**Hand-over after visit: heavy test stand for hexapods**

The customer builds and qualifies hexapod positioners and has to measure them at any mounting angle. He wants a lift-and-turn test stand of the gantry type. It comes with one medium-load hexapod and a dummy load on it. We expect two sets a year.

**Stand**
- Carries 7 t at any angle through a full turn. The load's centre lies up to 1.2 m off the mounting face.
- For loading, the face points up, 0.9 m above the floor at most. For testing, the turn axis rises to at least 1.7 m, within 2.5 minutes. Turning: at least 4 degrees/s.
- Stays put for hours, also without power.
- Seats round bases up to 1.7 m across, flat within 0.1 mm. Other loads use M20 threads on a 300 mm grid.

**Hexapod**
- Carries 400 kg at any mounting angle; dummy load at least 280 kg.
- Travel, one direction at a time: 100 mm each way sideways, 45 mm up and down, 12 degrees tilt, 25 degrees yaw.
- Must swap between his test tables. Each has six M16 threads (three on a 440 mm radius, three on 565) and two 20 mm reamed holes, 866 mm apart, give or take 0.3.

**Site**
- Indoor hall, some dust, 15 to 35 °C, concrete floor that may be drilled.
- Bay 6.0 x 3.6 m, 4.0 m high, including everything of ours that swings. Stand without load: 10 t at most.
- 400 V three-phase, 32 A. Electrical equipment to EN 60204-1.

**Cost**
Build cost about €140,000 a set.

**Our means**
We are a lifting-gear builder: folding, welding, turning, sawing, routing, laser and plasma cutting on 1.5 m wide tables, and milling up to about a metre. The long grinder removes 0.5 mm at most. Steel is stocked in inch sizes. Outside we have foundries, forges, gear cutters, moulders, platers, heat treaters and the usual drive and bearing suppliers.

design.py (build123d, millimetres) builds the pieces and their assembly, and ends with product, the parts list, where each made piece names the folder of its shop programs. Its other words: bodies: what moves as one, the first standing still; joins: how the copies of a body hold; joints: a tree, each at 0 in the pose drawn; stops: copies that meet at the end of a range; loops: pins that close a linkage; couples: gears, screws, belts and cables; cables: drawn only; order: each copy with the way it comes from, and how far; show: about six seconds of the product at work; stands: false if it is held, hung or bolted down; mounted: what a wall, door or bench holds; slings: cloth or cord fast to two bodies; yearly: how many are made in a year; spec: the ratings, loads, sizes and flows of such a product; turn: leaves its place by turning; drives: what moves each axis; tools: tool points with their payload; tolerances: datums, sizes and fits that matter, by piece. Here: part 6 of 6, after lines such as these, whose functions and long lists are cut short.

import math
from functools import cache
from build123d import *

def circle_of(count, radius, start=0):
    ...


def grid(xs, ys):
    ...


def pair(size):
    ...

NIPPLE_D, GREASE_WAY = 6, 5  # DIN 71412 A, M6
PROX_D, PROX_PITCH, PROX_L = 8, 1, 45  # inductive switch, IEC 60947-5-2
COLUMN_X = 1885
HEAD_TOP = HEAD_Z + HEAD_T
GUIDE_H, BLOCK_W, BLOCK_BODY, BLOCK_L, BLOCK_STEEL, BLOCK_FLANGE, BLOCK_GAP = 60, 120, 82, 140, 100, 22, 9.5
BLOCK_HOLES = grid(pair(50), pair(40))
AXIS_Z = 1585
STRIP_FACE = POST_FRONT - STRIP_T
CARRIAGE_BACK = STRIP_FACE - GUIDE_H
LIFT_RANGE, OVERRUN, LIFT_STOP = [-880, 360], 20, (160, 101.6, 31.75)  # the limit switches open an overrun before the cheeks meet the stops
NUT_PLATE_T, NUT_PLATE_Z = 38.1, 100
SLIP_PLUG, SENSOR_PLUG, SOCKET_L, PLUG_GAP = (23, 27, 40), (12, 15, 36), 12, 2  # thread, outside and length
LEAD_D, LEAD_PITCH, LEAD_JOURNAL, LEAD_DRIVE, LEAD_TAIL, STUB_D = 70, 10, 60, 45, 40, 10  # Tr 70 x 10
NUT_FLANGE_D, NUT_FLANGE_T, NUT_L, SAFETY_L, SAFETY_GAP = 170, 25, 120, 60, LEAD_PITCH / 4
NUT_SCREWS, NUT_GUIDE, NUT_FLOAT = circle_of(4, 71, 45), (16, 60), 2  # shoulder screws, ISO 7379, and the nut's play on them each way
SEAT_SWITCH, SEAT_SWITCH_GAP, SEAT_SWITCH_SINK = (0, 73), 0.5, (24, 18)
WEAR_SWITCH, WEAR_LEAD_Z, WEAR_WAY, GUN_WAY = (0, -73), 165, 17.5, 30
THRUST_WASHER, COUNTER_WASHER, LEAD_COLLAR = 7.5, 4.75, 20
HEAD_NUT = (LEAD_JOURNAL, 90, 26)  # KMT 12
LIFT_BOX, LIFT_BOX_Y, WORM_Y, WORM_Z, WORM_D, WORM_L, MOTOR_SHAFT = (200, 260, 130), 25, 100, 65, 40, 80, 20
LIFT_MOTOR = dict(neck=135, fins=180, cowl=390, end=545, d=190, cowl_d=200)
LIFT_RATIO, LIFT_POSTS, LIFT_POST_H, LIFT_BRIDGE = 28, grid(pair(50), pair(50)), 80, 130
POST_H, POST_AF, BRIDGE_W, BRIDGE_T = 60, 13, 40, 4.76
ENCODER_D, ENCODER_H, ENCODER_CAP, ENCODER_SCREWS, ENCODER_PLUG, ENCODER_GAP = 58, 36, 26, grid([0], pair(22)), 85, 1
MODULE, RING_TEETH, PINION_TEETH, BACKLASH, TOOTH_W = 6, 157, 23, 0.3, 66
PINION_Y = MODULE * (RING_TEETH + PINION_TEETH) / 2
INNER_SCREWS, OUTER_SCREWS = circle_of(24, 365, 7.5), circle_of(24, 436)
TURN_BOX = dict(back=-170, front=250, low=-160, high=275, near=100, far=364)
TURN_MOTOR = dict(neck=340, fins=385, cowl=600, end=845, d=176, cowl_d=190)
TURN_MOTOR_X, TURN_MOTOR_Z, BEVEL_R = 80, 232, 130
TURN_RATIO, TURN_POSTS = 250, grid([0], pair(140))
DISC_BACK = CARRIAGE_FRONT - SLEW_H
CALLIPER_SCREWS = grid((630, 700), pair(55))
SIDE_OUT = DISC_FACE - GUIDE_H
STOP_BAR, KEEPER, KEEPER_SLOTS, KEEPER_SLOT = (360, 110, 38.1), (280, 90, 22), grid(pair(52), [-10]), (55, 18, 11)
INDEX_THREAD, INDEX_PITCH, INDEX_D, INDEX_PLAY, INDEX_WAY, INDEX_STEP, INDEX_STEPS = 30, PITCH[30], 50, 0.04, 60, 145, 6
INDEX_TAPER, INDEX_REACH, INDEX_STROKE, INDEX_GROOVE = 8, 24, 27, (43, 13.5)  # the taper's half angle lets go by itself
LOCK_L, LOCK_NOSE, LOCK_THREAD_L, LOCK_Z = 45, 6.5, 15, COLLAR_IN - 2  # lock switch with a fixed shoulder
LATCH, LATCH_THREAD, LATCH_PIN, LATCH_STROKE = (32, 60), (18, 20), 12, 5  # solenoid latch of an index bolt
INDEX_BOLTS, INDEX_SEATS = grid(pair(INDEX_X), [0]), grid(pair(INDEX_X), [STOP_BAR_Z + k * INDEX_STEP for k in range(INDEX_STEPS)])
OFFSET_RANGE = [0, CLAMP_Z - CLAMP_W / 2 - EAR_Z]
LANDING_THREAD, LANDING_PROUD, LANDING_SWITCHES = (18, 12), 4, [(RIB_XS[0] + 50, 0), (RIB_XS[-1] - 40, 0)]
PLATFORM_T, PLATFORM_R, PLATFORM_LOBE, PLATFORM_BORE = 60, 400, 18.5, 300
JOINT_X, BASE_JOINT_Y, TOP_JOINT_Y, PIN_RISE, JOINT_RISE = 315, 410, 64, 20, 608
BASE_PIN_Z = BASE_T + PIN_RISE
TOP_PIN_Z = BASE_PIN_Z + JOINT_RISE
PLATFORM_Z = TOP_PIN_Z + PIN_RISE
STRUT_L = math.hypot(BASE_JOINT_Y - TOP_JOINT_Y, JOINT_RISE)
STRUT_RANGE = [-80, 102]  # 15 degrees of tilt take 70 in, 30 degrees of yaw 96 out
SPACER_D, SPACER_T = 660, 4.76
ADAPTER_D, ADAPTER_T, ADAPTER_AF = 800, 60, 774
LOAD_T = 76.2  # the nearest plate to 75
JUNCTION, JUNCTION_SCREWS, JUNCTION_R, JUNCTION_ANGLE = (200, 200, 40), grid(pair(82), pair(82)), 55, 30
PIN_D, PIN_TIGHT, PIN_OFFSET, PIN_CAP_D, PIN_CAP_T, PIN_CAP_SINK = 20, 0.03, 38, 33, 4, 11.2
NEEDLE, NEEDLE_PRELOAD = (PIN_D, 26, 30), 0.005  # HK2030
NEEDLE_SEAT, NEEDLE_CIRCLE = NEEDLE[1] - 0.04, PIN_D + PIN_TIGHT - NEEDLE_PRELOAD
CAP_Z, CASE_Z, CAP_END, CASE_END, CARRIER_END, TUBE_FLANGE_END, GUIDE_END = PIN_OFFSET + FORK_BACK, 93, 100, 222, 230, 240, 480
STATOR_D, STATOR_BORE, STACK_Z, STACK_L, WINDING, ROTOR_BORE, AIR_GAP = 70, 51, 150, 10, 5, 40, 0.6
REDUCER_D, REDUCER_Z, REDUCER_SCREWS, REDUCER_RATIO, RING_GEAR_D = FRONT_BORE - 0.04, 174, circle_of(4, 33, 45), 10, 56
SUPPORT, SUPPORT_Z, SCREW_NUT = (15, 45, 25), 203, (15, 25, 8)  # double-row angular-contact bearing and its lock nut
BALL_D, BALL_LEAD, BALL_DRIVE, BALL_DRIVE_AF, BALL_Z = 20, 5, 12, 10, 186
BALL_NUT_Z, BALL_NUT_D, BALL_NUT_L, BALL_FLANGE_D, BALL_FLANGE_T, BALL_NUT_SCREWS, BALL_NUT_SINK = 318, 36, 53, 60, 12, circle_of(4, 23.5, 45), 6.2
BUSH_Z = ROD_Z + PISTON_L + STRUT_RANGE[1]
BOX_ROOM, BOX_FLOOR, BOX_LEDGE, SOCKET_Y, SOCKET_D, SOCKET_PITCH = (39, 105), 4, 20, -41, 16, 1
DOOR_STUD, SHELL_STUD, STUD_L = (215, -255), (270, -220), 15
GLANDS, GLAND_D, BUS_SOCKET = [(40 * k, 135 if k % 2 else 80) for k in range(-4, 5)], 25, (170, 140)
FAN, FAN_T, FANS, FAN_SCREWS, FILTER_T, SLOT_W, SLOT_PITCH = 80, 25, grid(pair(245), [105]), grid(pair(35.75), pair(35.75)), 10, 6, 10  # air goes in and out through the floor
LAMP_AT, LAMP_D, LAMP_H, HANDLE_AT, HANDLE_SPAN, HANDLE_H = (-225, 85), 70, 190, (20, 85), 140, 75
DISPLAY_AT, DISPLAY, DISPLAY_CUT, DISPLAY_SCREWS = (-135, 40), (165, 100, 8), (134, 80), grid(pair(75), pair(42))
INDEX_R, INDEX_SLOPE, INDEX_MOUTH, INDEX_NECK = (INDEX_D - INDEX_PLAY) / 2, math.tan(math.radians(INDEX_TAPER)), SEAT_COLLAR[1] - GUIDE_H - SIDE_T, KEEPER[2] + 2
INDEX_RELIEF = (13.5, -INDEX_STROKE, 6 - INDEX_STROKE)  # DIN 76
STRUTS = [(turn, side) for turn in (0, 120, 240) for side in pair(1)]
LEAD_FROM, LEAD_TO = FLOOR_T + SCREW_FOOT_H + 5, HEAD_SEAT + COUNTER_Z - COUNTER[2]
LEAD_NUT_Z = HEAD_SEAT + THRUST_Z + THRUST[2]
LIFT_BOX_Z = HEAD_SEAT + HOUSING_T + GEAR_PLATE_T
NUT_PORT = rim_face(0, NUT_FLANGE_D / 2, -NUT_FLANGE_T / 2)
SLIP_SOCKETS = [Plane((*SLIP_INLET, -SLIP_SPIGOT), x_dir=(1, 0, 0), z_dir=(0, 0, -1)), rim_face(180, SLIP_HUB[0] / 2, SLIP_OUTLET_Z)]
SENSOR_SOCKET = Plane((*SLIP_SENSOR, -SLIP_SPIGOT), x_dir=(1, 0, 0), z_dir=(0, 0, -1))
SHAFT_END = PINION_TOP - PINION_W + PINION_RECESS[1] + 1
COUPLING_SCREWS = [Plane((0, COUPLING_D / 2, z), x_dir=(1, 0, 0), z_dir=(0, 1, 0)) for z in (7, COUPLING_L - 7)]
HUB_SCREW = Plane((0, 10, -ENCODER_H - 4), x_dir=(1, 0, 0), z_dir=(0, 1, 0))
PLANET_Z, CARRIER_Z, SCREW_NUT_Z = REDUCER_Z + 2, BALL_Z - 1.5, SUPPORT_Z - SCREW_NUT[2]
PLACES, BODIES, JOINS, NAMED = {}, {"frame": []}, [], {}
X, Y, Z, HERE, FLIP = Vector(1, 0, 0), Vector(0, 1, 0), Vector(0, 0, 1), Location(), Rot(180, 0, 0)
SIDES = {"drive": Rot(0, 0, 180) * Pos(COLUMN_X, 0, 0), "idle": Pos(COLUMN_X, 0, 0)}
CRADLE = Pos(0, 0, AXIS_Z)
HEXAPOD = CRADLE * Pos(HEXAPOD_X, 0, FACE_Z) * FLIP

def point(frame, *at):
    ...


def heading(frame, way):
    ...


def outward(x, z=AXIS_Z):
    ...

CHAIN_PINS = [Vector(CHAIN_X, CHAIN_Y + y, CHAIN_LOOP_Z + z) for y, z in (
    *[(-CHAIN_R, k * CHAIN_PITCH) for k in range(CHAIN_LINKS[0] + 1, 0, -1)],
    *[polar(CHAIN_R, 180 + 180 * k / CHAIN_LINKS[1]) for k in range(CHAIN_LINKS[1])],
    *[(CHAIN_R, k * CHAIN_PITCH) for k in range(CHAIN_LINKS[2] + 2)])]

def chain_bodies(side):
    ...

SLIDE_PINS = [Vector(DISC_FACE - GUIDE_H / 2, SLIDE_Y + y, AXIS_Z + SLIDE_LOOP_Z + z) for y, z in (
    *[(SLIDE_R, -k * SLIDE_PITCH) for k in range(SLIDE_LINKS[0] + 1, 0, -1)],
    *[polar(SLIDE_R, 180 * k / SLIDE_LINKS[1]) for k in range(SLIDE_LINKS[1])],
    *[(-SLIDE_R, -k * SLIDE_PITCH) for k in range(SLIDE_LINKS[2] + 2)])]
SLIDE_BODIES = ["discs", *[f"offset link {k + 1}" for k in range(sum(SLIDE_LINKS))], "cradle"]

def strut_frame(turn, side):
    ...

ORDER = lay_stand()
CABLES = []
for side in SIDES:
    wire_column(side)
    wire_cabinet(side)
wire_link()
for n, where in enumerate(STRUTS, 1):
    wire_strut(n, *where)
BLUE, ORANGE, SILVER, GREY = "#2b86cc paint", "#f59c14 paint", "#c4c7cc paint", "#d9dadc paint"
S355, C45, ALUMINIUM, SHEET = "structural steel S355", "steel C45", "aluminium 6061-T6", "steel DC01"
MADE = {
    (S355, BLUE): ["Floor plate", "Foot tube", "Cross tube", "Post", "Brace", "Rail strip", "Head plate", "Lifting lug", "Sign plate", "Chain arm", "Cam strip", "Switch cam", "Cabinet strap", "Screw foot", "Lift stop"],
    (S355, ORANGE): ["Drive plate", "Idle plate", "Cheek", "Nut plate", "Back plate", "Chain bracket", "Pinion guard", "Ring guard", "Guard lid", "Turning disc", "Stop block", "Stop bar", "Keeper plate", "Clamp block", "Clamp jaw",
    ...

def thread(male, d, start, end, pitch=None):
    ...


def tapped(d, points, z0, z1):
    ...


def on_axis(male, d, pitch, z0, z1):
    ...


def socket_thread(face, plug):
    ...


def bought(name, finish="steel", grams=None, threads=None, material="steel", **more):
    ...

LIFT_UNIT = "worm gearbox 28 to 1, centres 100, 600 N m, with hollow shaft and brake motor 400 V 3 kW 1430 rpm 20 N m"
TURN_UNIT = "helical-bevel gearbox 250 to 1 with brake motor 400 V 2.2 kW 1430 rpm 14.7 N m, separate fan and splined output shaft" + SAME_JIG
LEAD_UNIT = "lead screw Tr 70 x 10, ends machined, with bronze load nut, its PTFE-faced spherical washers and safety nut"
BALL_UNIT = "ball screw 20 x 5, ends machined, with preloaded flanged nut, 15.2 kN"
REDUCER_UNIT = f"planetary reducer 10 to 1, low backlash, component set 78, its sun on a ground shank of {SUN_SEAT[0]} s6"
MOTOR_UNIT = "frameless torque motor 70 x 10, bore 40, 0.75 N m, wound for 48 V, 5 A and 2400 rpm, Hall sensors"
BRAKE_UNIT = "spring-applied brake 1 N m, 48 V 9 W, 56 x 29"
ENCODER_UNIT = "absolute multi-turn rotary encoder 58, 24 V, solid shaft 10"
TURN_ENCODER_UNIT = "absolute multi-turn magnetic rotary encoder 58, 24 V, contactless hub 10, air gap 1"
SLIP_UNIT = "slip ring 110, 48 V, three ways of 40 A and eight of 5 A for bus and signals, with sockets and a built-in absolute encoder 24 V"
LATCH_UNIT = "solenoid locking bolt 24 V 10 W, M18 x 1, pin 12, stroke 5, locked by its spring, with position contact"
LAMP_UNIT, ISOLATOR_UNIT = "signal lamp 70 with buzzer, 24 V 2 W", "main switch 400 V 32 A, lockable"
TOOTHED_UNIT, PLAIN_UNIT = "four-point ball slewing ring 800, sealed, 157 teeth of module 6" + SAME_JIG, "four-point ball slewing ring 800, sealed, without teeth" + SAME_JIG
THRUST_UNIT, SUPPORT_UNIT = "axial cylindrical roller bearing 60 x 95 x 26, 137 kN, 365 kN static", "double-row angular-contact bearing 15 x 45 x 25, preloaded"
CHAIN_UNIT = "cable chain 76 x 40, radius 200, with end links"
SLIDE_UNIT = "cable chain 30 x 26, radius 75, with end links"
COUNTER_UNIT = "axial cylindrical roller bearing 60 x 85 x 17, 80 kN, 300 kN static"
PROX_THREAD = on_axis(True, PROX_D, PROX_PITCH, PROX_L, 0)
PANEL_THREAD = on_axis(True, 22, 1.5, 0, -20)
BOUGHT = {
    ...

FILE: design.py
    "Wave washer": bought("wave spring washer 15.5 x 18.7 x 0.25, for a 19 bearing seat", grams=0.2, material="spring steel", flexible=True),
    "Face bed": bought("steel-filled epoxy chocking resin, poured", "dark grey plastic", 15300, material="epoxy"),
    "Trunking": bought("steel cable trunking 60 x 25 with lid, 720 long", "grey paint", 1800),
    "Nut": {"bought": "ISO4032 M16"},
    "Dowel": {"bought": "ISO2338 20x70"},
    "Flange dowel": {"bought": "ISO2338 12x40"},
    "Fork dowel": {"bought": "ISO2338 6x16"},
    "Block dowel": bought("hardened dowel pin ISO 8734 12 m6 x 40", grams=35, material="bearing steel"),
    "Rail dowel": bought("hardened dowel pin ISO 8734 12 m6 x 60", grams=53, material="bearing steel"),
    "Earth washer": bought("serrated lock washer DIN 6798 A 8.4", "zinc steel", 0.7, material="spring steel"),
    "Earth lug": bought("crimp ring lug 16 mm2 for M8, tinned copper", "nickel", 12, material="copper"),
    "Earth stud": bought("weld stud ISO 13918 PT M8 x 15, copper-plated", "copper", 6, on_axis(True, 8, None, STUD_L, 1.5)),
    "Earth nut": {"bought": "ISO4032 M8"},
    "Weld stud": bought("weld stud ISO 13918 PT M8 x 15", "copper", 6, on_axis(True, 8, None, STUD_L, 1.5)),
    "Panel nut": {"bought": "ISO4032 M8"},
    "Conduit": bought("rigid conduit 32, 1150 long", "grey plastic", 270, material="PVC"),
    "Conduit clip": bought("conduit clip 32 with M8 thread", "grey plastic", 11, on_axis(False, 8, None, 0, STUD_L + 1), "PA6"),
    "Cable saddle": bought("cable saddle clamp 16", "zinc steel", 14),
    "Grease nipple": bought("grease nipple DIN 71412 A M6", "zinc steel", 3, on_axis(True, NIPPLE_D, None, 0, -5.5)),
    "Vent filter": bought("vent grille 80 with filter mat, IP54", "grey plastic", 45, material="ABS V0"),
    "Door seal": bought("self-adhesive EPDM sponge door seal 8 x 26, joined to a frame", "black rubber", 60, material="foam"),
    "Fan": bought("fan 24 V 4 W, 80 x 80 x 25, 90 m3/h", "black plastic", 85, tapped(4, FAN_SCREWS, 0, FAN_T), "PBT-GF30"),
    "Clinch nut": {"bought": "CLINCH M6"},
    "Encoder magnet": {"bought": "MAGNET 6x3"},
    "Tapping screw 4.2x9.5": {"bought": "TAPPING 4.2x9.5"},
    "Countersunk screw M16x100": bought("hexagon socket countersunk screw ISO 10642 M16 x 100, class 10.9", "blackened steel", 170, on_axis(True, 16, None, -10, -100)),
    "Countersunk screw M16x60": bought("hexagon socket countersunk screw ISO 10642 M16 x 60, class 10.9", "blackened steel", 105, on_axis(True, 16, None, -10, -60)),
    "Wiper": bought("O-ring 50 x 3 NBR", "black rubber", 1.2, material="rubber NBR"),
    "Circlip": bought("internal circlip DIN 472 63 x 2", "blackened steel", 11, material="spring steel", flexible=True),
    "Guide band": bought("slit guide ring 62 x 9.7, bronze-filled PTFE", "brown plastic", 8, material="PTFE", flexible=True),
    "Foot bush": bought("wrapped bush 40 x 44 x 40", "bronze", 85, material="bronze"),
    "Head bush": bought("wrapped bush 60 x 65 x 40", "bronze", 160, material="bronze"),
    "Lift rail": bought("profile rail 45, 2380 long", grams=24800, material="bearing steel"),
    "Offset rail": bought("profile rail 45, 1435 long, with a soft core; its four dowel holes are drilled and reamed in place", grams=14900, material="bearing steel"),
    "Floating rail": bought("profile rail 45, 1435 long", grams=14900, material="bearing steel"),
    "Lift block": bought("flanged ball runner block 45, 77 kN, screwed from above", grams=2800, threads=tapped(12, BLOCK_HOLES, GUIDE_H, GUIDE_H - BLOCK_FLANGE), material="bearing steel"),
    "Offset block": bought("flanged ball runner block 45, 77 kN, screwed from below; its two pilot holes are reamed in place", grams=2800, material="bearing steel"),
    "Floating block": bought("flanged ball runner block 45, 77 kN, screwed from below", grams=2800, material="bearing steel"),
    "Lead screw": bought(LEAD_UNIT, grams=66000, material=C45, threads=on_axis(True, LEAD_D, LEAD_PITCH, LEAD_FROM, LEAD_TO - LEAD_COLLAR) + on_axis(True, LEAD_JOURNAL, 2, LEAD_NUT_Z - 4, LEAD_NUT_Z + HEAD_NUT[2] + 3)),
    "Load nut": bought(LEAD_UNIT, "bronze", 8700, [*on_axis(False, LEAD_D, LEAD_PITCH, -NUT_FLANGE_T, NUT_L - NUT_FLANGE_T), thread(False, NIPPLE_D, NUT_PORT.origin, NUT_PORT.offset(-8).origin),
                                                   thread(False, PROX_D, (*WEAR_SWITCH, 0), (*WEAR_SWITCH, -NUT_FLANGE_T), PROX_PITCH)], "bronze"),
    "Safety nut": bought(LEAD_UNIT, "bronze", 2950, on_axis(False, LEAD_D, LEAD_PITCH, -SAFETY_L, 0), "bronze"),
    "Wear switch": bought("inductive proximity sensor M8 x 45, 24 V, 1.5 mm range on all metals, NO and NC", "stainless steel", 14, PROX_THREAD),
    "Ball washer": bought(LEAD_UNIT, grams=880),
    "Cup washer": bought(LEAD_UNIT, grams=720),
    "Seat switch": bought("inductive safety proximity sensor M8 x 45, 24 V, 2 mm range, on while it sees metal, two outputs", "stainless steel", 14, PROX_THREAD),
    "Lock switch": bought("inductive proximity sensor M8 x 1 with fixed shoulder, nose 6.5 x 45, 24 V, 2 mm range, on while it sees metal, two outputs", "stainless steel", 20, on_axis(True, PROX_D, PROX_PITCH, 0, -LOCK_THREAD_L)),
    "Bolt latch": bought(LATCH_UNIT, "zinc steel", 300, on_axis(True, LATCH_THREAD[0], None, 0, -LATCH_THREAD[1])),
    "Latch pin": bought(LATCH_UNIT, grams=80),
    "Landing switch": bought("plunger limit switch 24 V 6 A, M18 x 1, two contacts", "zinc steel", 190, on_axis(True, LANDING_THREAD[0], None, 0, -LANDING_THREAD[1])),
    "Switch nut": bought("hex lock nut M8 x 1", "nickel", 3, on_axis(False, PROX_D, PROX_PITCH, 0, 3.5), "brass"),
    "Lower bellows": bought("screw bellows 150, 2000 long when drawn out, with clamp bands", "black fabric", 1500, material="fabric"),
    "Upper bellows": bought("screw bellows 150, 1700 long when drawn out, with clamp bands", "black fabric", 1200, material="fabric"),
    "Thrust race": bought(THRUST_UNIT, grams=430, material="bearing steel"),
    "Thrust washer": bought(THRUST_UNIT, grams=240, material="bearing steel"),
    "Counter race": bought(COUNTER_UNIT, grams=190, material="bearing steel"),
    "Counter washer": bought(COUNTER_UNIT, grams=95, material="bearing steel"),
    "Head nut": bought("precision lock nut KMT 12, M60 x 2, with locking pins, 380 kN", grams=600, threads=on_axis(False, LEAD_JOURNAL, 2, 0, HEAD_NUT[2])),
    "Lift key": bought("parallel key DIN 6885 A 14 x 9 x 100", grams=96),
    "Lift motor": bought(LIFT_UNIT, SILVER, 58000, tapped(8, LIFT_POSTS, LIFT_BOX[2], LIFT_BOX[2] - 16), "cast iron"),
    "Lift rotor": bought(LIFT_UNIT, grams=10000),
    "Lift wheel": bought(LIFT_UNIT, grams=5500),
    "Turn motor": bought(TURN_UNIT, SILVER, 118000, tapped(8, TURN_POSTS, TURN_BOX["far"] + 6, TURN_BOX["far"] - 10), "cast iron"),
    "Turn rotor": bought(TURN_UNIT, grams=8500),
    "Turn shaft": bought(TURN_UNIT, grams=30000, threads=tapped(16, [(0, 0)], SHAFT_END, SHAFT_END + 36)),
    "Standoff": bought("hexagon standoff M8 x 60, male and female", "zinc steel", 66, on_axis(True, 8, None, 0, -12) + on_axis(False, 8, None, POST_H, POST_H - 16)),
    "Lift standoff": bought("hexagon standoff M8 x 80, male and female", "zinc steel", 88, on_axis(True, 8, None, 0, -12) + on_axis(False, 8, None, LIFT_POST_H, LIFT_POST_H - 16)),
    "Lift encoder": bought(ENCODER_UNIT, "#b8262c plastic", 250, tapped(4, ENCODER_SCREWS, 0, 9), "aluminium"),
    "Encoder shaft": bought(ENCODER_UNIT, grams=45),
    "Encoder coupling": bought("flexible slit coupling 26 x 40, bores 10", "#2747b0 paint", 45, [thread(False, 4, face.origin, face.offset(-8).origin) for face in COUPLING_SCREWS], "aluminium"),
    "Turn encoder": bought(TURN_ENCODER_UNIT, "dark grey paint", 250, tapped(4, ENCODER_SCREWS, 0, -9), "aluminium"),
    "Encoder hub": bought(TURN_ENCODER_UNIT, grams=60, threads=[thread(False, 4, HUB_SCREW.origin, HUB_SCREW.offset(-5).origin)]),
    "Limit switch": bought("inductive safety limit switch 24 V, 8 mm range, two outputs", "black plastic", 45, material="PBT-GF30"),
    "Chain foot": bought(CHAIN_UNIT, "black plastic", 70, material="PA6-GF30"),
    "Chain link": bought(CHAIN_UNIT, "black plastic", 95, material="PA6-GF30"),
    "Chain head": bought(CHAIN_UNIT, "black plastic", 70, material="PA6-GF30"),
    "Offset chain foot": bought(SLIDE_UNIT, "black plastic", 40, material="PA6-GF30"),
    "Offset chain link": bought(SLIDE_UNIT, "black plastic", 20, material="PA6-GF30"),
    "Offset chain head": bought(SLIDE_UNIT, "black plastic", 40, material="PA6-GF30"),
    "Slip ring stator": bought(SLIP_UNIT, "aluminium", 1200, [socket_thread(SLIP_SOCKETS[0], SLIP_PLUG), socket_thread(SENSOR_SOCKET, SENSOR_PLUG)], "aluminium"),
    "Slip ring rotor": bought(SLIP_UNIT, "aluminium", 700, [socket_thread(SLIP_SOCKETS[1], SLIP_PLUG)], "aluminium"),
    "Slip ring plug": bought("hybrid circular plug M23, straight, three pins of 40 A and eight of 5 A, 48 V", "nickel", 95, on_axis(False, SLIP_PLUG[0], 1, PLUG_GAP, SOCKET_L), "brass"),
    "Encoder plug": bought("circular plug M12, A-coded, straight, eight pins, 24 V", "nickel", 20, on_axis(False, SENSOR_PLUG[0], 1, PLUG_GAP, SOCKET_L), "brass"),
    "Splitter": bought("sensor and actuator distributor, six M12 ports and a trunk, 24 V 8 A", "black plastic", 170, material="PBT-GF30"),
    "Toothed inner ring": bought(TOOTHED_UNIT, grams=84000, material="alloy steel 42CrMo4"),
    "Toothed outer ring": bought(TOOTHED_UNIT, grams=117000, threads=tapped(16, OUTER_SCREWS, 0, 36), material="alloy steel 42CrMo4"),
    "Plain inner ring": bought(PLAIN_UNIT, grams=84000, material="alloy steel 42CrMo4"),
    "Plain outer ring": bought(PLAIN_UNIT, grams=100000, threads=tapped(16, OUTER_SCREWS, 0, 36), material="alloy steel 42CrMo4"),
    "Calliper": bought("spring-applied disc brake calliper, 24 V 60 W, 18 kN", "dark grey paint", 18000, tapped(16, CALLIPER_SCREWS, 0, -32), "cast iron"),
    "Needle bearing": bought(f"drawn-cup needle bearing HK2030, 20 x 26 x 30, selected for a needle circle of {NEEDLE_CIRCLE:.3f} when pressed in", grams=35, material="bearing steel"),
    "Joint shim": bought("PTFE-faced steel thrust washer 20.5 x 36 x 1, selected in steps of 0.01 to fill the fork", "bronze", 5),
    "Rotor bearing inner": {"bought": "BEARING 698"},
    "Rotor bearing outer": {"bought": "BEARING 698"},
    "Screw bearing inner": bought(SUPPORT_UNIT, grams=70, material="bearing steel"),
    "Screw bearing outer": bought(SUPPORT_UNIT, grams=140, material="bearing steel"),
    "Screw nut": bought("precision lock nut ZM 15, M15 x 1, with locking pins, 60 kN", grams=19, threads=on_axis(False, SCREW_NUT[0], 1, 0, SCREW_NUT[2])),
    "Strut stator": bought(MOTOR_UNIT, "copper", 185, material="laminated silicon steel"),
    "Strut rotor": bought(MOTOR_UNIT, "nickel", 63),
    "Holding brake": bought(BRAKE_UNIT, "zinc steel", 370),
    "Brake disc": bought(BRAKE_UNIT, "dark grey paint", 25),
    "Strut encoder": bought("absolute multi-turn on-axis encoder module 34, 17 bit, BiSS-C, 3.3 V", "green", 8, material="FR4"),
    "Ring gear": bought(REDUCER_UNIT, grams=560),
    "Planet carrier": bought(REDUCER_UNIT, grams=260),
    "Sun pinion": bought(REDUCER_UNIT, grams=4.2),

    "Ball screw": bought(BALL_UNIT, grams=630, material="bearing steel", threads=on_axis(True, BALL_D, BALL_LEAD, SUPPORT_Z + SUPPORT[2], GUIDE_END) + on_axis(True, SCREW_NUT[0], 1, SCREW_NUT_Z, SUPPORT_Z + 1)),
    "Ball nut": bought(BALL_UNIT, grams=430, material="bearing steel", threads=on_axis(False, BALL_D, BALL_LEAD, BALL_NUT_Z, BALL_NUT_Z + BALL_NUT_L)),
    "Reference switch": bought("two-wire inductive limit switch 4 x 25, 12 V, 2.5 mm range", "stainless steel", 2),
    "Socket": bought("hybrid circular socket M12, Y-coded, four pins of 6 A and four for data, 48 V, for an M16 hole", "nickel", 18, on_axis(True, SOCKET_D, SOCKET_PITCH, 0, -8) + on_axis(True, 12, 1, 4, 11), "brass"),
    "Plug": bought("hybrid circular plug M12, Y-coded, angled, four pins of 6 A and four for data, 48 V", "nickel", 25, on_axis(False, 12, 1, 4, 11), "brass"),
    "Socket nut": bought("hex lock nut M16 x 1", "nickel", 3, on_axis(False, SOCKET_D, SOCKET_PITCH, 0, 3.5), "brass"),
    "Socket cap": bought("protective screw cap M12 x 1", "nickel", 5, on_axis(False, 12, 1, 4, 11), "brass"),
    "Junction box": bought("distribution box 48 V 40 A with six 6 A electronic fuses, CAN hub, ten two-channel sensor inputs and a 24 V 2 A output", "aluminium", 1900,
                           [thread(False, SOCKET_D, (*at, JUNCTION[2]), (*at, JUNCTION[2] - 5), SOCKET_PITCH) for at in circle_of(6, JUNCTION_R, JUNCTION_ANGLE)], "aluminium"),
    "Gland": bought("cable gland M25 x 1.5", "grey plastic", 20, on_axis(True, GLAND_D, 1.5, 0, -10), "PA6"),
    "Gland nut": bought("hex lock nut M25 x 1.5", "grey plastic", 3, on_axis(False, GLAND_D, 1.5, 0, 3.5), "PA6"),
    "Button nut": bought("hex lock nut M22 x 1.5", "black plastic", 2, on_axis(False, 22, 1.5, 0, 3.5), "PA6"),
    "Twin button": bought("twin push button 22 mm, 24 V, 2 NO", "#e8e8e8 plastic", 45, PANEL_THREAD, "PA6"),
    "Selector": bought("selector switch 22 mm, 24 V", "black plastic", 40, PANEL_THREAD, "PA6"),
    "Stop button": bought("latching mushroom stop button 40, 24 V, two positive-opening contacts", "#d2232a plastic", 60, PANEL_THREAD, "PA6"),
    "Isolator": bought(ISOLATOR_UNIT, "#f2c500 plastic", 160, PANEL_THREAD, "PA6"),
    "Isolator knob": bought(ISOLATOR_UNIT, "#b8262c plastic", 25, material="PA6"),
    "Display": bought("operator panel 4 inch, 24 V 3 W", "#5d6670 plastic", 330, tapped(3, DISPLAY_SCREWS, 0, 6), "PC-ABS"),
    "Lamp foot": bought(LAMP_UNIT, "black plastic", 90, PANEL_THREAD, "PC"),
    "Lamp light": bought(LAMP_UNIT, "#e07818 plastic", 70, material="PC"),
    "Lamp cap": bought(LAMP_UNIT, "black plastic", 80, material="PC"),
    "Handle": bought("bow handle 140, M6", BLUE, 230, tapped(6, grid(pair(HANDLE_SPAN / 2), [0]), 0, 14)),
    "Hinge": bought("cabinet hinge 50 x 38", "black paint", 50),
    "Door lock": bought("screw lock escutcheon 28 x 44", "black plastic", 18, material="PA6-GF30"),
    "Inverter": bought("frequency inverter 400 V 4 kW 10 A, 120 W loss, with heat sink, fan, braking resistor, safe torque off, safe direction inputs and brake output", "dark grey plastic", 2900, material="PC-ABS V0"),
    "Controller": bought("programmable controller 24 V 12 W with encoder inputs", "dark grey plastic", 600, material="PC-ABS V0"),
    "Safety relay": bought("configurable two-channel safety relay 24 V 5 W, with 20 inputs for stop button, limit and seat switches and 8 outputs", "#f2c500 plastic", 300, material="PC-ABS V0"),
    "Contactor": bought("contactor 400 V 32 A, coil 24 V", "grey plastic", 580, material="PA6-GF30 V0"),
    "DC contactor": bought("three-pole DC contactor 60 V 40 A with mirror contact, coil 24 V", "grey plastic", 450, material="PA6-GF30 V0"),
    "Calliper relay": bought("two-pole DC relay 24 V 16 A with force-guided contacts and suppressor, coil 24 V", "grey plastic", 160, material="PA6-GF30 V0"),
    "Strut supply": bought("enclosed power supply 400 V to 48 V 40 A, with fan", "aluminium", 2400, material="aluminium"),
    "Power supply": bought("enclosed power supply 400 V to 24 V 20 A, with fan", "aluminium", 2300, material="aluminium"),
    "Breaker": bought("three-pole circuit breaker 400 V 32 A, curve C", "grey plastic", 350, material="PA6-GF30 V0"),
    "Shunt regulator": bought("shunt regulator 50 V, takes 100 W from braking motors", "aluminium", 450, material="aluminium"),
    "Terminal row": bought("terminal blocks with fuses and earth bar, 400 V 41 A", "grey plastic", 900, material="PA6"),
}
PLANNED = {"Index bolt": {"threads": on_axis(True, INDEX_THREAD, None, INDEX_NECK, INDEX_RELIEF[2])}, "Keeper plate": {"threads": tapped(INDEX_THREAD, INDEX_BOLTS, KEEPER[2], 0)},
           "Nut plate": {"threads": [thread(False, PROX_D, (*SEAT_SWITCH, NUT_PLATE_T - SEAT_SWITCH_SINK[1]), (*SEAT_SWITCH, 0), PROX_PITCH), *tapped(12, NUT_SCREWS, NUT_PLATE_T, 0)]}}
STANDARDS = {"Cap screw": "ISO4762", "Hex bolt": "ISO4017", "Countersunk screw": "ISO10642", "Set screw": "ISO4026"}
SCREWS = {name: {"bought": name.replace(kind, standard)} for name in PLACES for kind, standard in STANDARDS.items() if name.startswith(kind) and name not in BOUGHT}


def joint(name, kind, on, moves, frame, at, axis, span=None, **more):
    return {"name": name, "type": kind, "on": on, "moves": moves, "at": point(frame, *at), "axis": heading(frame, axis), **({"range": span} if span else {}), **more}


def couple(follows, drive, ratio, between, unit=True):
    return {"follows": follows, "drive": drive, "ratio": ratio, "between": between, **({"unit": True} if unit else {})}


# Drives: motor torque x ratios x efficiencies. Lift 2 x 20 N m x 28 x 0.8 on 4.97 N m per kN; turn 14.7 N m x 250 x 157 / 23 x 0.89; strut 0.75 N m x 10 x 0.9 on a 5 mm lead,
# and a quarter more at the 6.25 A to which its board holds it.
# The offset brings the centre of cradle and load onto the turn axis; the unbalance may be 15 kN m, against 22 of the drive and 23 of the callipers.
# Steps 0 to 5 balance 7 t whose centre lies 40, 260, 490, 710, 930 and 1160 off the face, each within 215; the hexapod and the empty cradle turn at steps 0 to 2.
# The controller weighs the unbalance by the turn motor's torque in the first 10 degrees from face up, and turns no further if it is more.
TURNING = CRADLE * Pos(-COLUMN_X - DISC_BACK, 0, 0)
GEARBOX = SIDES["drive"] * outward(CARRIAGE_BACK) * Pos(PINION_Y, 0)
INDEX_HEADS = {body: column * head for side, column in SIDES.items() for body, head in NAMED[side, "offset"]["heads"].items()}
INDEX_OUT = 360 * INDEX_STROKE / INDEX_PITCH
LATCHES = {body: latch for side in SIDES for body, latch in NAMED[side, "offset"]["latches"].items()}
UNLATCHED = dict.fromkeys(LATCHES, LATCH_STROKE)
JOINTS = [
    # The controller lets the carriages right down only with the face up. Wherever the cradle lands, in any pose, the carriages lift off their nuts: the drives can't push it down, and the
    # seat switches stop them. Each column has its own drive, kept level by the encoders; both are one body here
    joint("lift", "slide", "frame", "carriages", SIDES["drive"], (STRIP_FACE, 0, AXIS_Z), Z, LIFT_RANGE, after={"turn": 180}),
    joint("turn", "hinge", "carriages", "discs", TURNING, (0, 0, 0), X, [-180, 180]),
    # Set by the lift, face up, with the beam's feet on the floor: at offset 0 they land 25 before the limit switch. The lift encoders then read the offset, by which the controller
    # keeps the cradle off the floor. Until the lock switches report all four bolts home, the turn is barred and the lift only creeps.
    # The latches get current only through both landing switches, so no bolt can be drawn unless the beam stands on the floor. While a bolt is out, the lift stops if a landing switch opens.
    joint("offset", "slide", "discs", "cradle", SIDES["drive"], (SIDE_OUT, 0, AXIS_Z), Z, OFFSET_RANGE, holds_by=NAMED["drive", "offset"]["hold"], after={**UNLATCHED, **dict.fromkeys(INDEX_HEADS, INDEX_OUT)}),
    *[joint(body, "screw", "cradle", body, head, (0, 0, KEEPER[2] / 2), Z, [0, INDEX_OUT], pitch=INDEX_PITCH, after=UNLATCHED) for body, head in INDEX_HEADS.items()],
    *[joint(body, "slide", "cradle", body, at, (0, 0, 0), Z, [0, LATCH_STROKE], holds_by=parts) for body, (at, parts) in LATCHES.items()],
    joint("pinion", "hinge", "carriages", "pinion", GEARBOX, (0, 0, 0), -Z),
    joint("turn rotor", "hinge", "carriages", "turn rotor", GEARBOX, (TURN_MOTOR_X, TURN_MOTOR["fins"], TURN_MOTOR_Z), Y),
]
COUPLES = [couple("pinion", "turn", -RING_TEETH / PINION_TEETH, ["Pinion-1", "Toothed outer ring-1"], False), couple("turn rotor", "pinion", TURN_RATIO, ["Turn rotor-1", "Turn shaft-1"])]
STOPS = [{"joint": name, "at": at, "between": between} for name, span, pairs in (("lift", LIFT_RANGE, NAMED["drive", "lift stops"]), ("offset", OFFSET_RANGE, NAMED["drive", "offset"]["stops"]))
         for at, between in zip(span, pairs)]
STOPS += [{"joint": body, "at": at, "between": between} for side in SIDES for body, ends in NAMED[side, "offset"]["ends"].items() for at, between in zip((0, INDEX_OUT), ends)]
STOPS += [{"joint": body, "at": at, "between": parts} for body, (_, parts) in LATCHES.items() for at in (0, LATCH_STROKE)]
DRIVES = [{"joint": "lift", "by": ["Lift motor-1", "Lift rotor-1"], "rated": 180000, "peak": 360000, "speed": 8.5, "brake": True},  # each column's motor gives half; an axis names only one
          {"joint": "turn", "by": ["Turn motor-1", "Turn rotor-1"], "rated": 22000, "peak": 33000, "speed": 5, "brake": True}]
LOOPS, SLINGS = [], []
for side, column in SIDES.items():
    lift = NAMED[side, "lift"]
    JOINTS += [joint(f"{side} screw", "hinge", "frame", f"{side} screw", column, (0, 0, HEAD_TOP), Z),
               joint(f"{side} lift rotor", "hinge", "frame", f"{side} lift rotor", column, (LIFT_MOTOR["fins"], WORM_Y, LIFT_BOX_Z + WORM_Z), X)]
    COUPLES += [couple(f"{side} screw", "lift", -360 / LEAD_PITCH, [lift["screw"], lift["nut"]]), couple(f"{side} lift rotor", f"{side} screw", LIFT_RATIO, [lift["rotor"], lift["wheel"]])]
    SLINGS += [[copy, "frame", "carriages"] for copy in lift["bellows"]]
    links = chain_bodies(side)
    JOINTS += [joint(link, "hinge", before, link, column, tuple(pin), X, [-26, 26], limp=True) for before, link, pin in zip(links, links[1:-1], CHAIN_PINS[1:])]
    LOOPS.append({"between": links[-2:], "at": point(column, *CHAIN_PINS[-2]), "axis": heading(column, X)})
JOINTS += [joint(link, "hinge", before, link, SIDES["idle"], tuple(pin), X, [-45, 45], limp=True) for before, link, pin in zip(SLIDE_BODIES, SLIDE_BODIES[1:-1], SLIDE_PINS[1:])]
LOOPS.append({"between": SLIDE_BODIES[-2:], "at": point(SIDES["idle"], *SLIDE_PINS[-2]), "axis": heading(SIDES["idle"], X)})
for n, where in enumerate(STRUTS, 1):
    frame, strut, named = strut_frame(*where), f"strut {n}", NAMED["strut", n]
    JOINTS += [joint(f"{strut} base pin", "hinge", "cradle", f"{strut} base block", frame, (0, 0, 0), X),
               joint(f"{strut} base cross pin", "hinge", f"{strut} base block", f"{strut} housing", frame, (0, 0, PIN_OFFSET), Y),
               joint(strut, "turn-slide", f"{strut} housing", f"{strut} rod", frame, (0, 0, BUSH_Z), Z, {"slide": STRUT_RANGE}),
               joint(f"{strut} top cross pin", "hinge", f"{strut} rod", f"{strut} top block", frame, (0, 0, STRUT_L - PIN_OFFSET), Y),
               joint(f"{strut} screw", "hinge", f"{strut} housing", f"{strut} screw", frame, (0, 0, SUPPORT_Z), Z),
               joint(f"{strut} rotor", "hinge", f"{strut} housing", f"{strut} rotor", frame, (0, 0, STACK_Z), Z)]
    if n == 1:
        JOINTS.append(joint(f"{strut} top pin", "hinge", f"{strut} top block", "platform", frame, (0, 0, STRUT_L), X))
    else:  # the pin bears at both ends of its needle bearing
        LOOPS += [{"between": [f"{strut} top block", "platform"], "at": point(frame, x, 0, STRUT_L), "axis": heading(frame, X)} for x in pair(NEEDLE[2] / 2 - 1)]
    # The rod's twist in the nut adds up to 0.4 to the stroke, which the controller allows for; the couple leaves it out
    COUPLES += [couple(f"{strut} screw", f"{strut}.slide", -360 / BALL_LEAD, named["screw"]), couple(f"{strut} rotor", f"{strut} screw", REDUCER_RATIO, named["reducer"])]
    STOPS += [{"joint": f"{strut}.slide", "at": at, "between": between} for at, between in zip(STRUT_RANGE, named["stops"])]
    DRIVES.append({"joint": f"{strut}.slide", "by": named["motor"], "rated": 8480, "peak": 10600, "speed": 20, "brake": True})


def posed(shift=(0, 0, 0), tilt=(0, 0, 0)):
    """The struts' strokes that shift and tilt the platform about its middle."""
    move = Pos(0, 0, TOP_PIN_Z) * Location(shift, tilt) * Pos(0, 0, -TOP_PIN_Z)
    ends = [[Rot(0, 0, turn) * Pos(JOINT_X, side * y, z) for y, z in ((BASE_JOINT_Y, BASE_PIN_Z), (TOP_JOINT_Y, TOP_PIN_Z))] for turn, side in STRUTS]
    return {f"strut {n}.slide": round(((move * tip).position - foot.position).length - STRUT_L, 1) for n, (foot, tip) in enumerate(ends, 1)}


product = {
    "name": "Hexapod test stand",
    "yearly": 2,
    "pieces": {**{name: {"folder": name.lower().replace(" ", "_"), "material": material, "finish": finish, **PLANNED.get(name, {})} for (material, finish), names in MADE.items() for name in names}, **BOUGHT, **SCREWS},
    "bodies": BODIES,
    "joins": JOINS,
    "tolerances": {"together": [["Side plate", "Stop bar"]]},
    "joints": JOINTS,
    "stops": STOPS,
    "loops": LOOPS,
    "couples": COUPLES,
    "slings": SLINGS,
    "drives": DRIVES,
    "tools": [{"on": "Load disc-1", "at": point(HEXAPOD, 0, 0, PLATFORM_Z + PLATFORM_T + SPACER_T + ADAPTER_T + LOAD_T), "payload_kg": 400},
              {"on": "Mounting face-1", "at": point(HEXAPOD, 0, 0, 0), "payload_kg": 7000}],
    # Rails. 400 V three-phase, 32 A: mains cable, main switch, breaker; then by both contactors to the inverters and the struts' supply, and unswitched to the control supply.
    #   Two link cables join the cabinets: one for both 400 V feeds and earth (7 x 2.5 mm2), one for 24 V, safe torque off, bus and sensors.
    #   48 V 40 A, strut supply in the control cabinet, by both DC contactors: the six struts, 4.6 A each and 5.8 at most, 35 A in all. The shunt regulator behind the contactors takes what they feed back.
    #   48 V enable line, fused at 3 A, by a second pole of both DC contactors: the struts' brakes, gate drivers and logic. No motor can feed it back.
    #   24 V 20 A, supply in the inverter cabinet: controller, safety relay, display, lamp, sensors and fans; by the third pole of both DC contactors and then their own relay,
    #   both callipers (2.5 A each), each on its own cable in the chain. The relay is closed only while the turn is driven, so the callipers clamp the cradle throughout a test.
    #   It also drops if the encoders on the gearbox and in the slip ring differ by half a degree of the turn, as when a spline or a tooth fails.
    # Lift motors (6.5 A) and their brakes: one inverter in each cabinet, by the motor cable in the conduit; their encoders: controller inputs, by the lead beside it. 2 mm out of level stops both.
    # Turn motor (4.9 A), its brake and its fan: second inverter of the inverter cabinet, by the motor cable in the chain.
    # Four limit switches and two seat switches: safety relay; both turn encoders and both wear switches: controller inputs; all by the splitter, its trunk in each chain and the terminal rows.
    #   They drop no contactor. By the lift inverters' safe direction inputs a limit switch bars only the way into it, so the other button drives off it; a seat switch bars lowering and turning.
    # Hexapod cable (2 x 6 mm2, earth, enable, 24 V, one CAN pair): terminal row, lift chain, slip ring, offset chain, junction box. This has a 6 A fuse and a socket for each strut, and reads the four lock switches;
    #   it feeds the four latches (0.4 A each) through both landing switches in series. It stays in its well, and at work, when the hexapod is unplugged.
    # Strut leads: 4 x 0.75 mm2 and two pairs, plugged at both ends. Each driver board runs its motor and brake, reads Hall sensors, encoder and reference switch, and takes its orders by CAN
    #   from the hexapod's own desk controller, which is left out and plugs into the socket under the control cabinet.
    # Earth: the terminal rows' earth bars, by green-yellow wires to a stud on each cabinet and door, and by 16 mm2 to each carriage and floor plate. Each floor plate has 16 mm2 of its own
    #   to the building's bar, beside the earth cores of the mains and link cables (IEC 61800-5-1).
    # Stop button: both channels of the safety relay, which drops the inverters' torque and all four contactors; motor brakes, callipers and strut brakes lose their current and close.
    #   Lift and turn run only while their button is held.
    "cables": CABLES,
    "order": ORDER,
    "show": [
        {"move": {"lift": 200, **posed((0, 0, 50))}, "seconds": 1},
        {"move": {"turn": -135, **posed((110, 0, 0))}, "seconds": 1.5},
        {"move": posed((0, 110, 0)), "seconds": 0.6},
        {"move": posed(tilt=(0, 0, 30)), "seconds": 0.8},
        {"move": posed(tilt=(15, 0, 0)), "seconds": 0.8},
        {"move": posed(tilt=(0, 15, 0)), "seconds": 0.6},
        {"move": {"turn": 0, "lift": 0, **posed()}, "seconds": 1.5},
    ],
    "stands": False,
    "mounted": [f"{name}-{k + 1}" for name in ("Floor plate", "Anchor stud") for k in range(len(PLACES[name]))],
    "spec": {
        "grams": 8200000,
        "loads": [{"on": "Mounting face-1", "newtons": 68700, "way": [0, 0, -1], "at": point(HEXAPOD, 0, 0, 0)}],  # the stand's working load of 7 t
    },
}
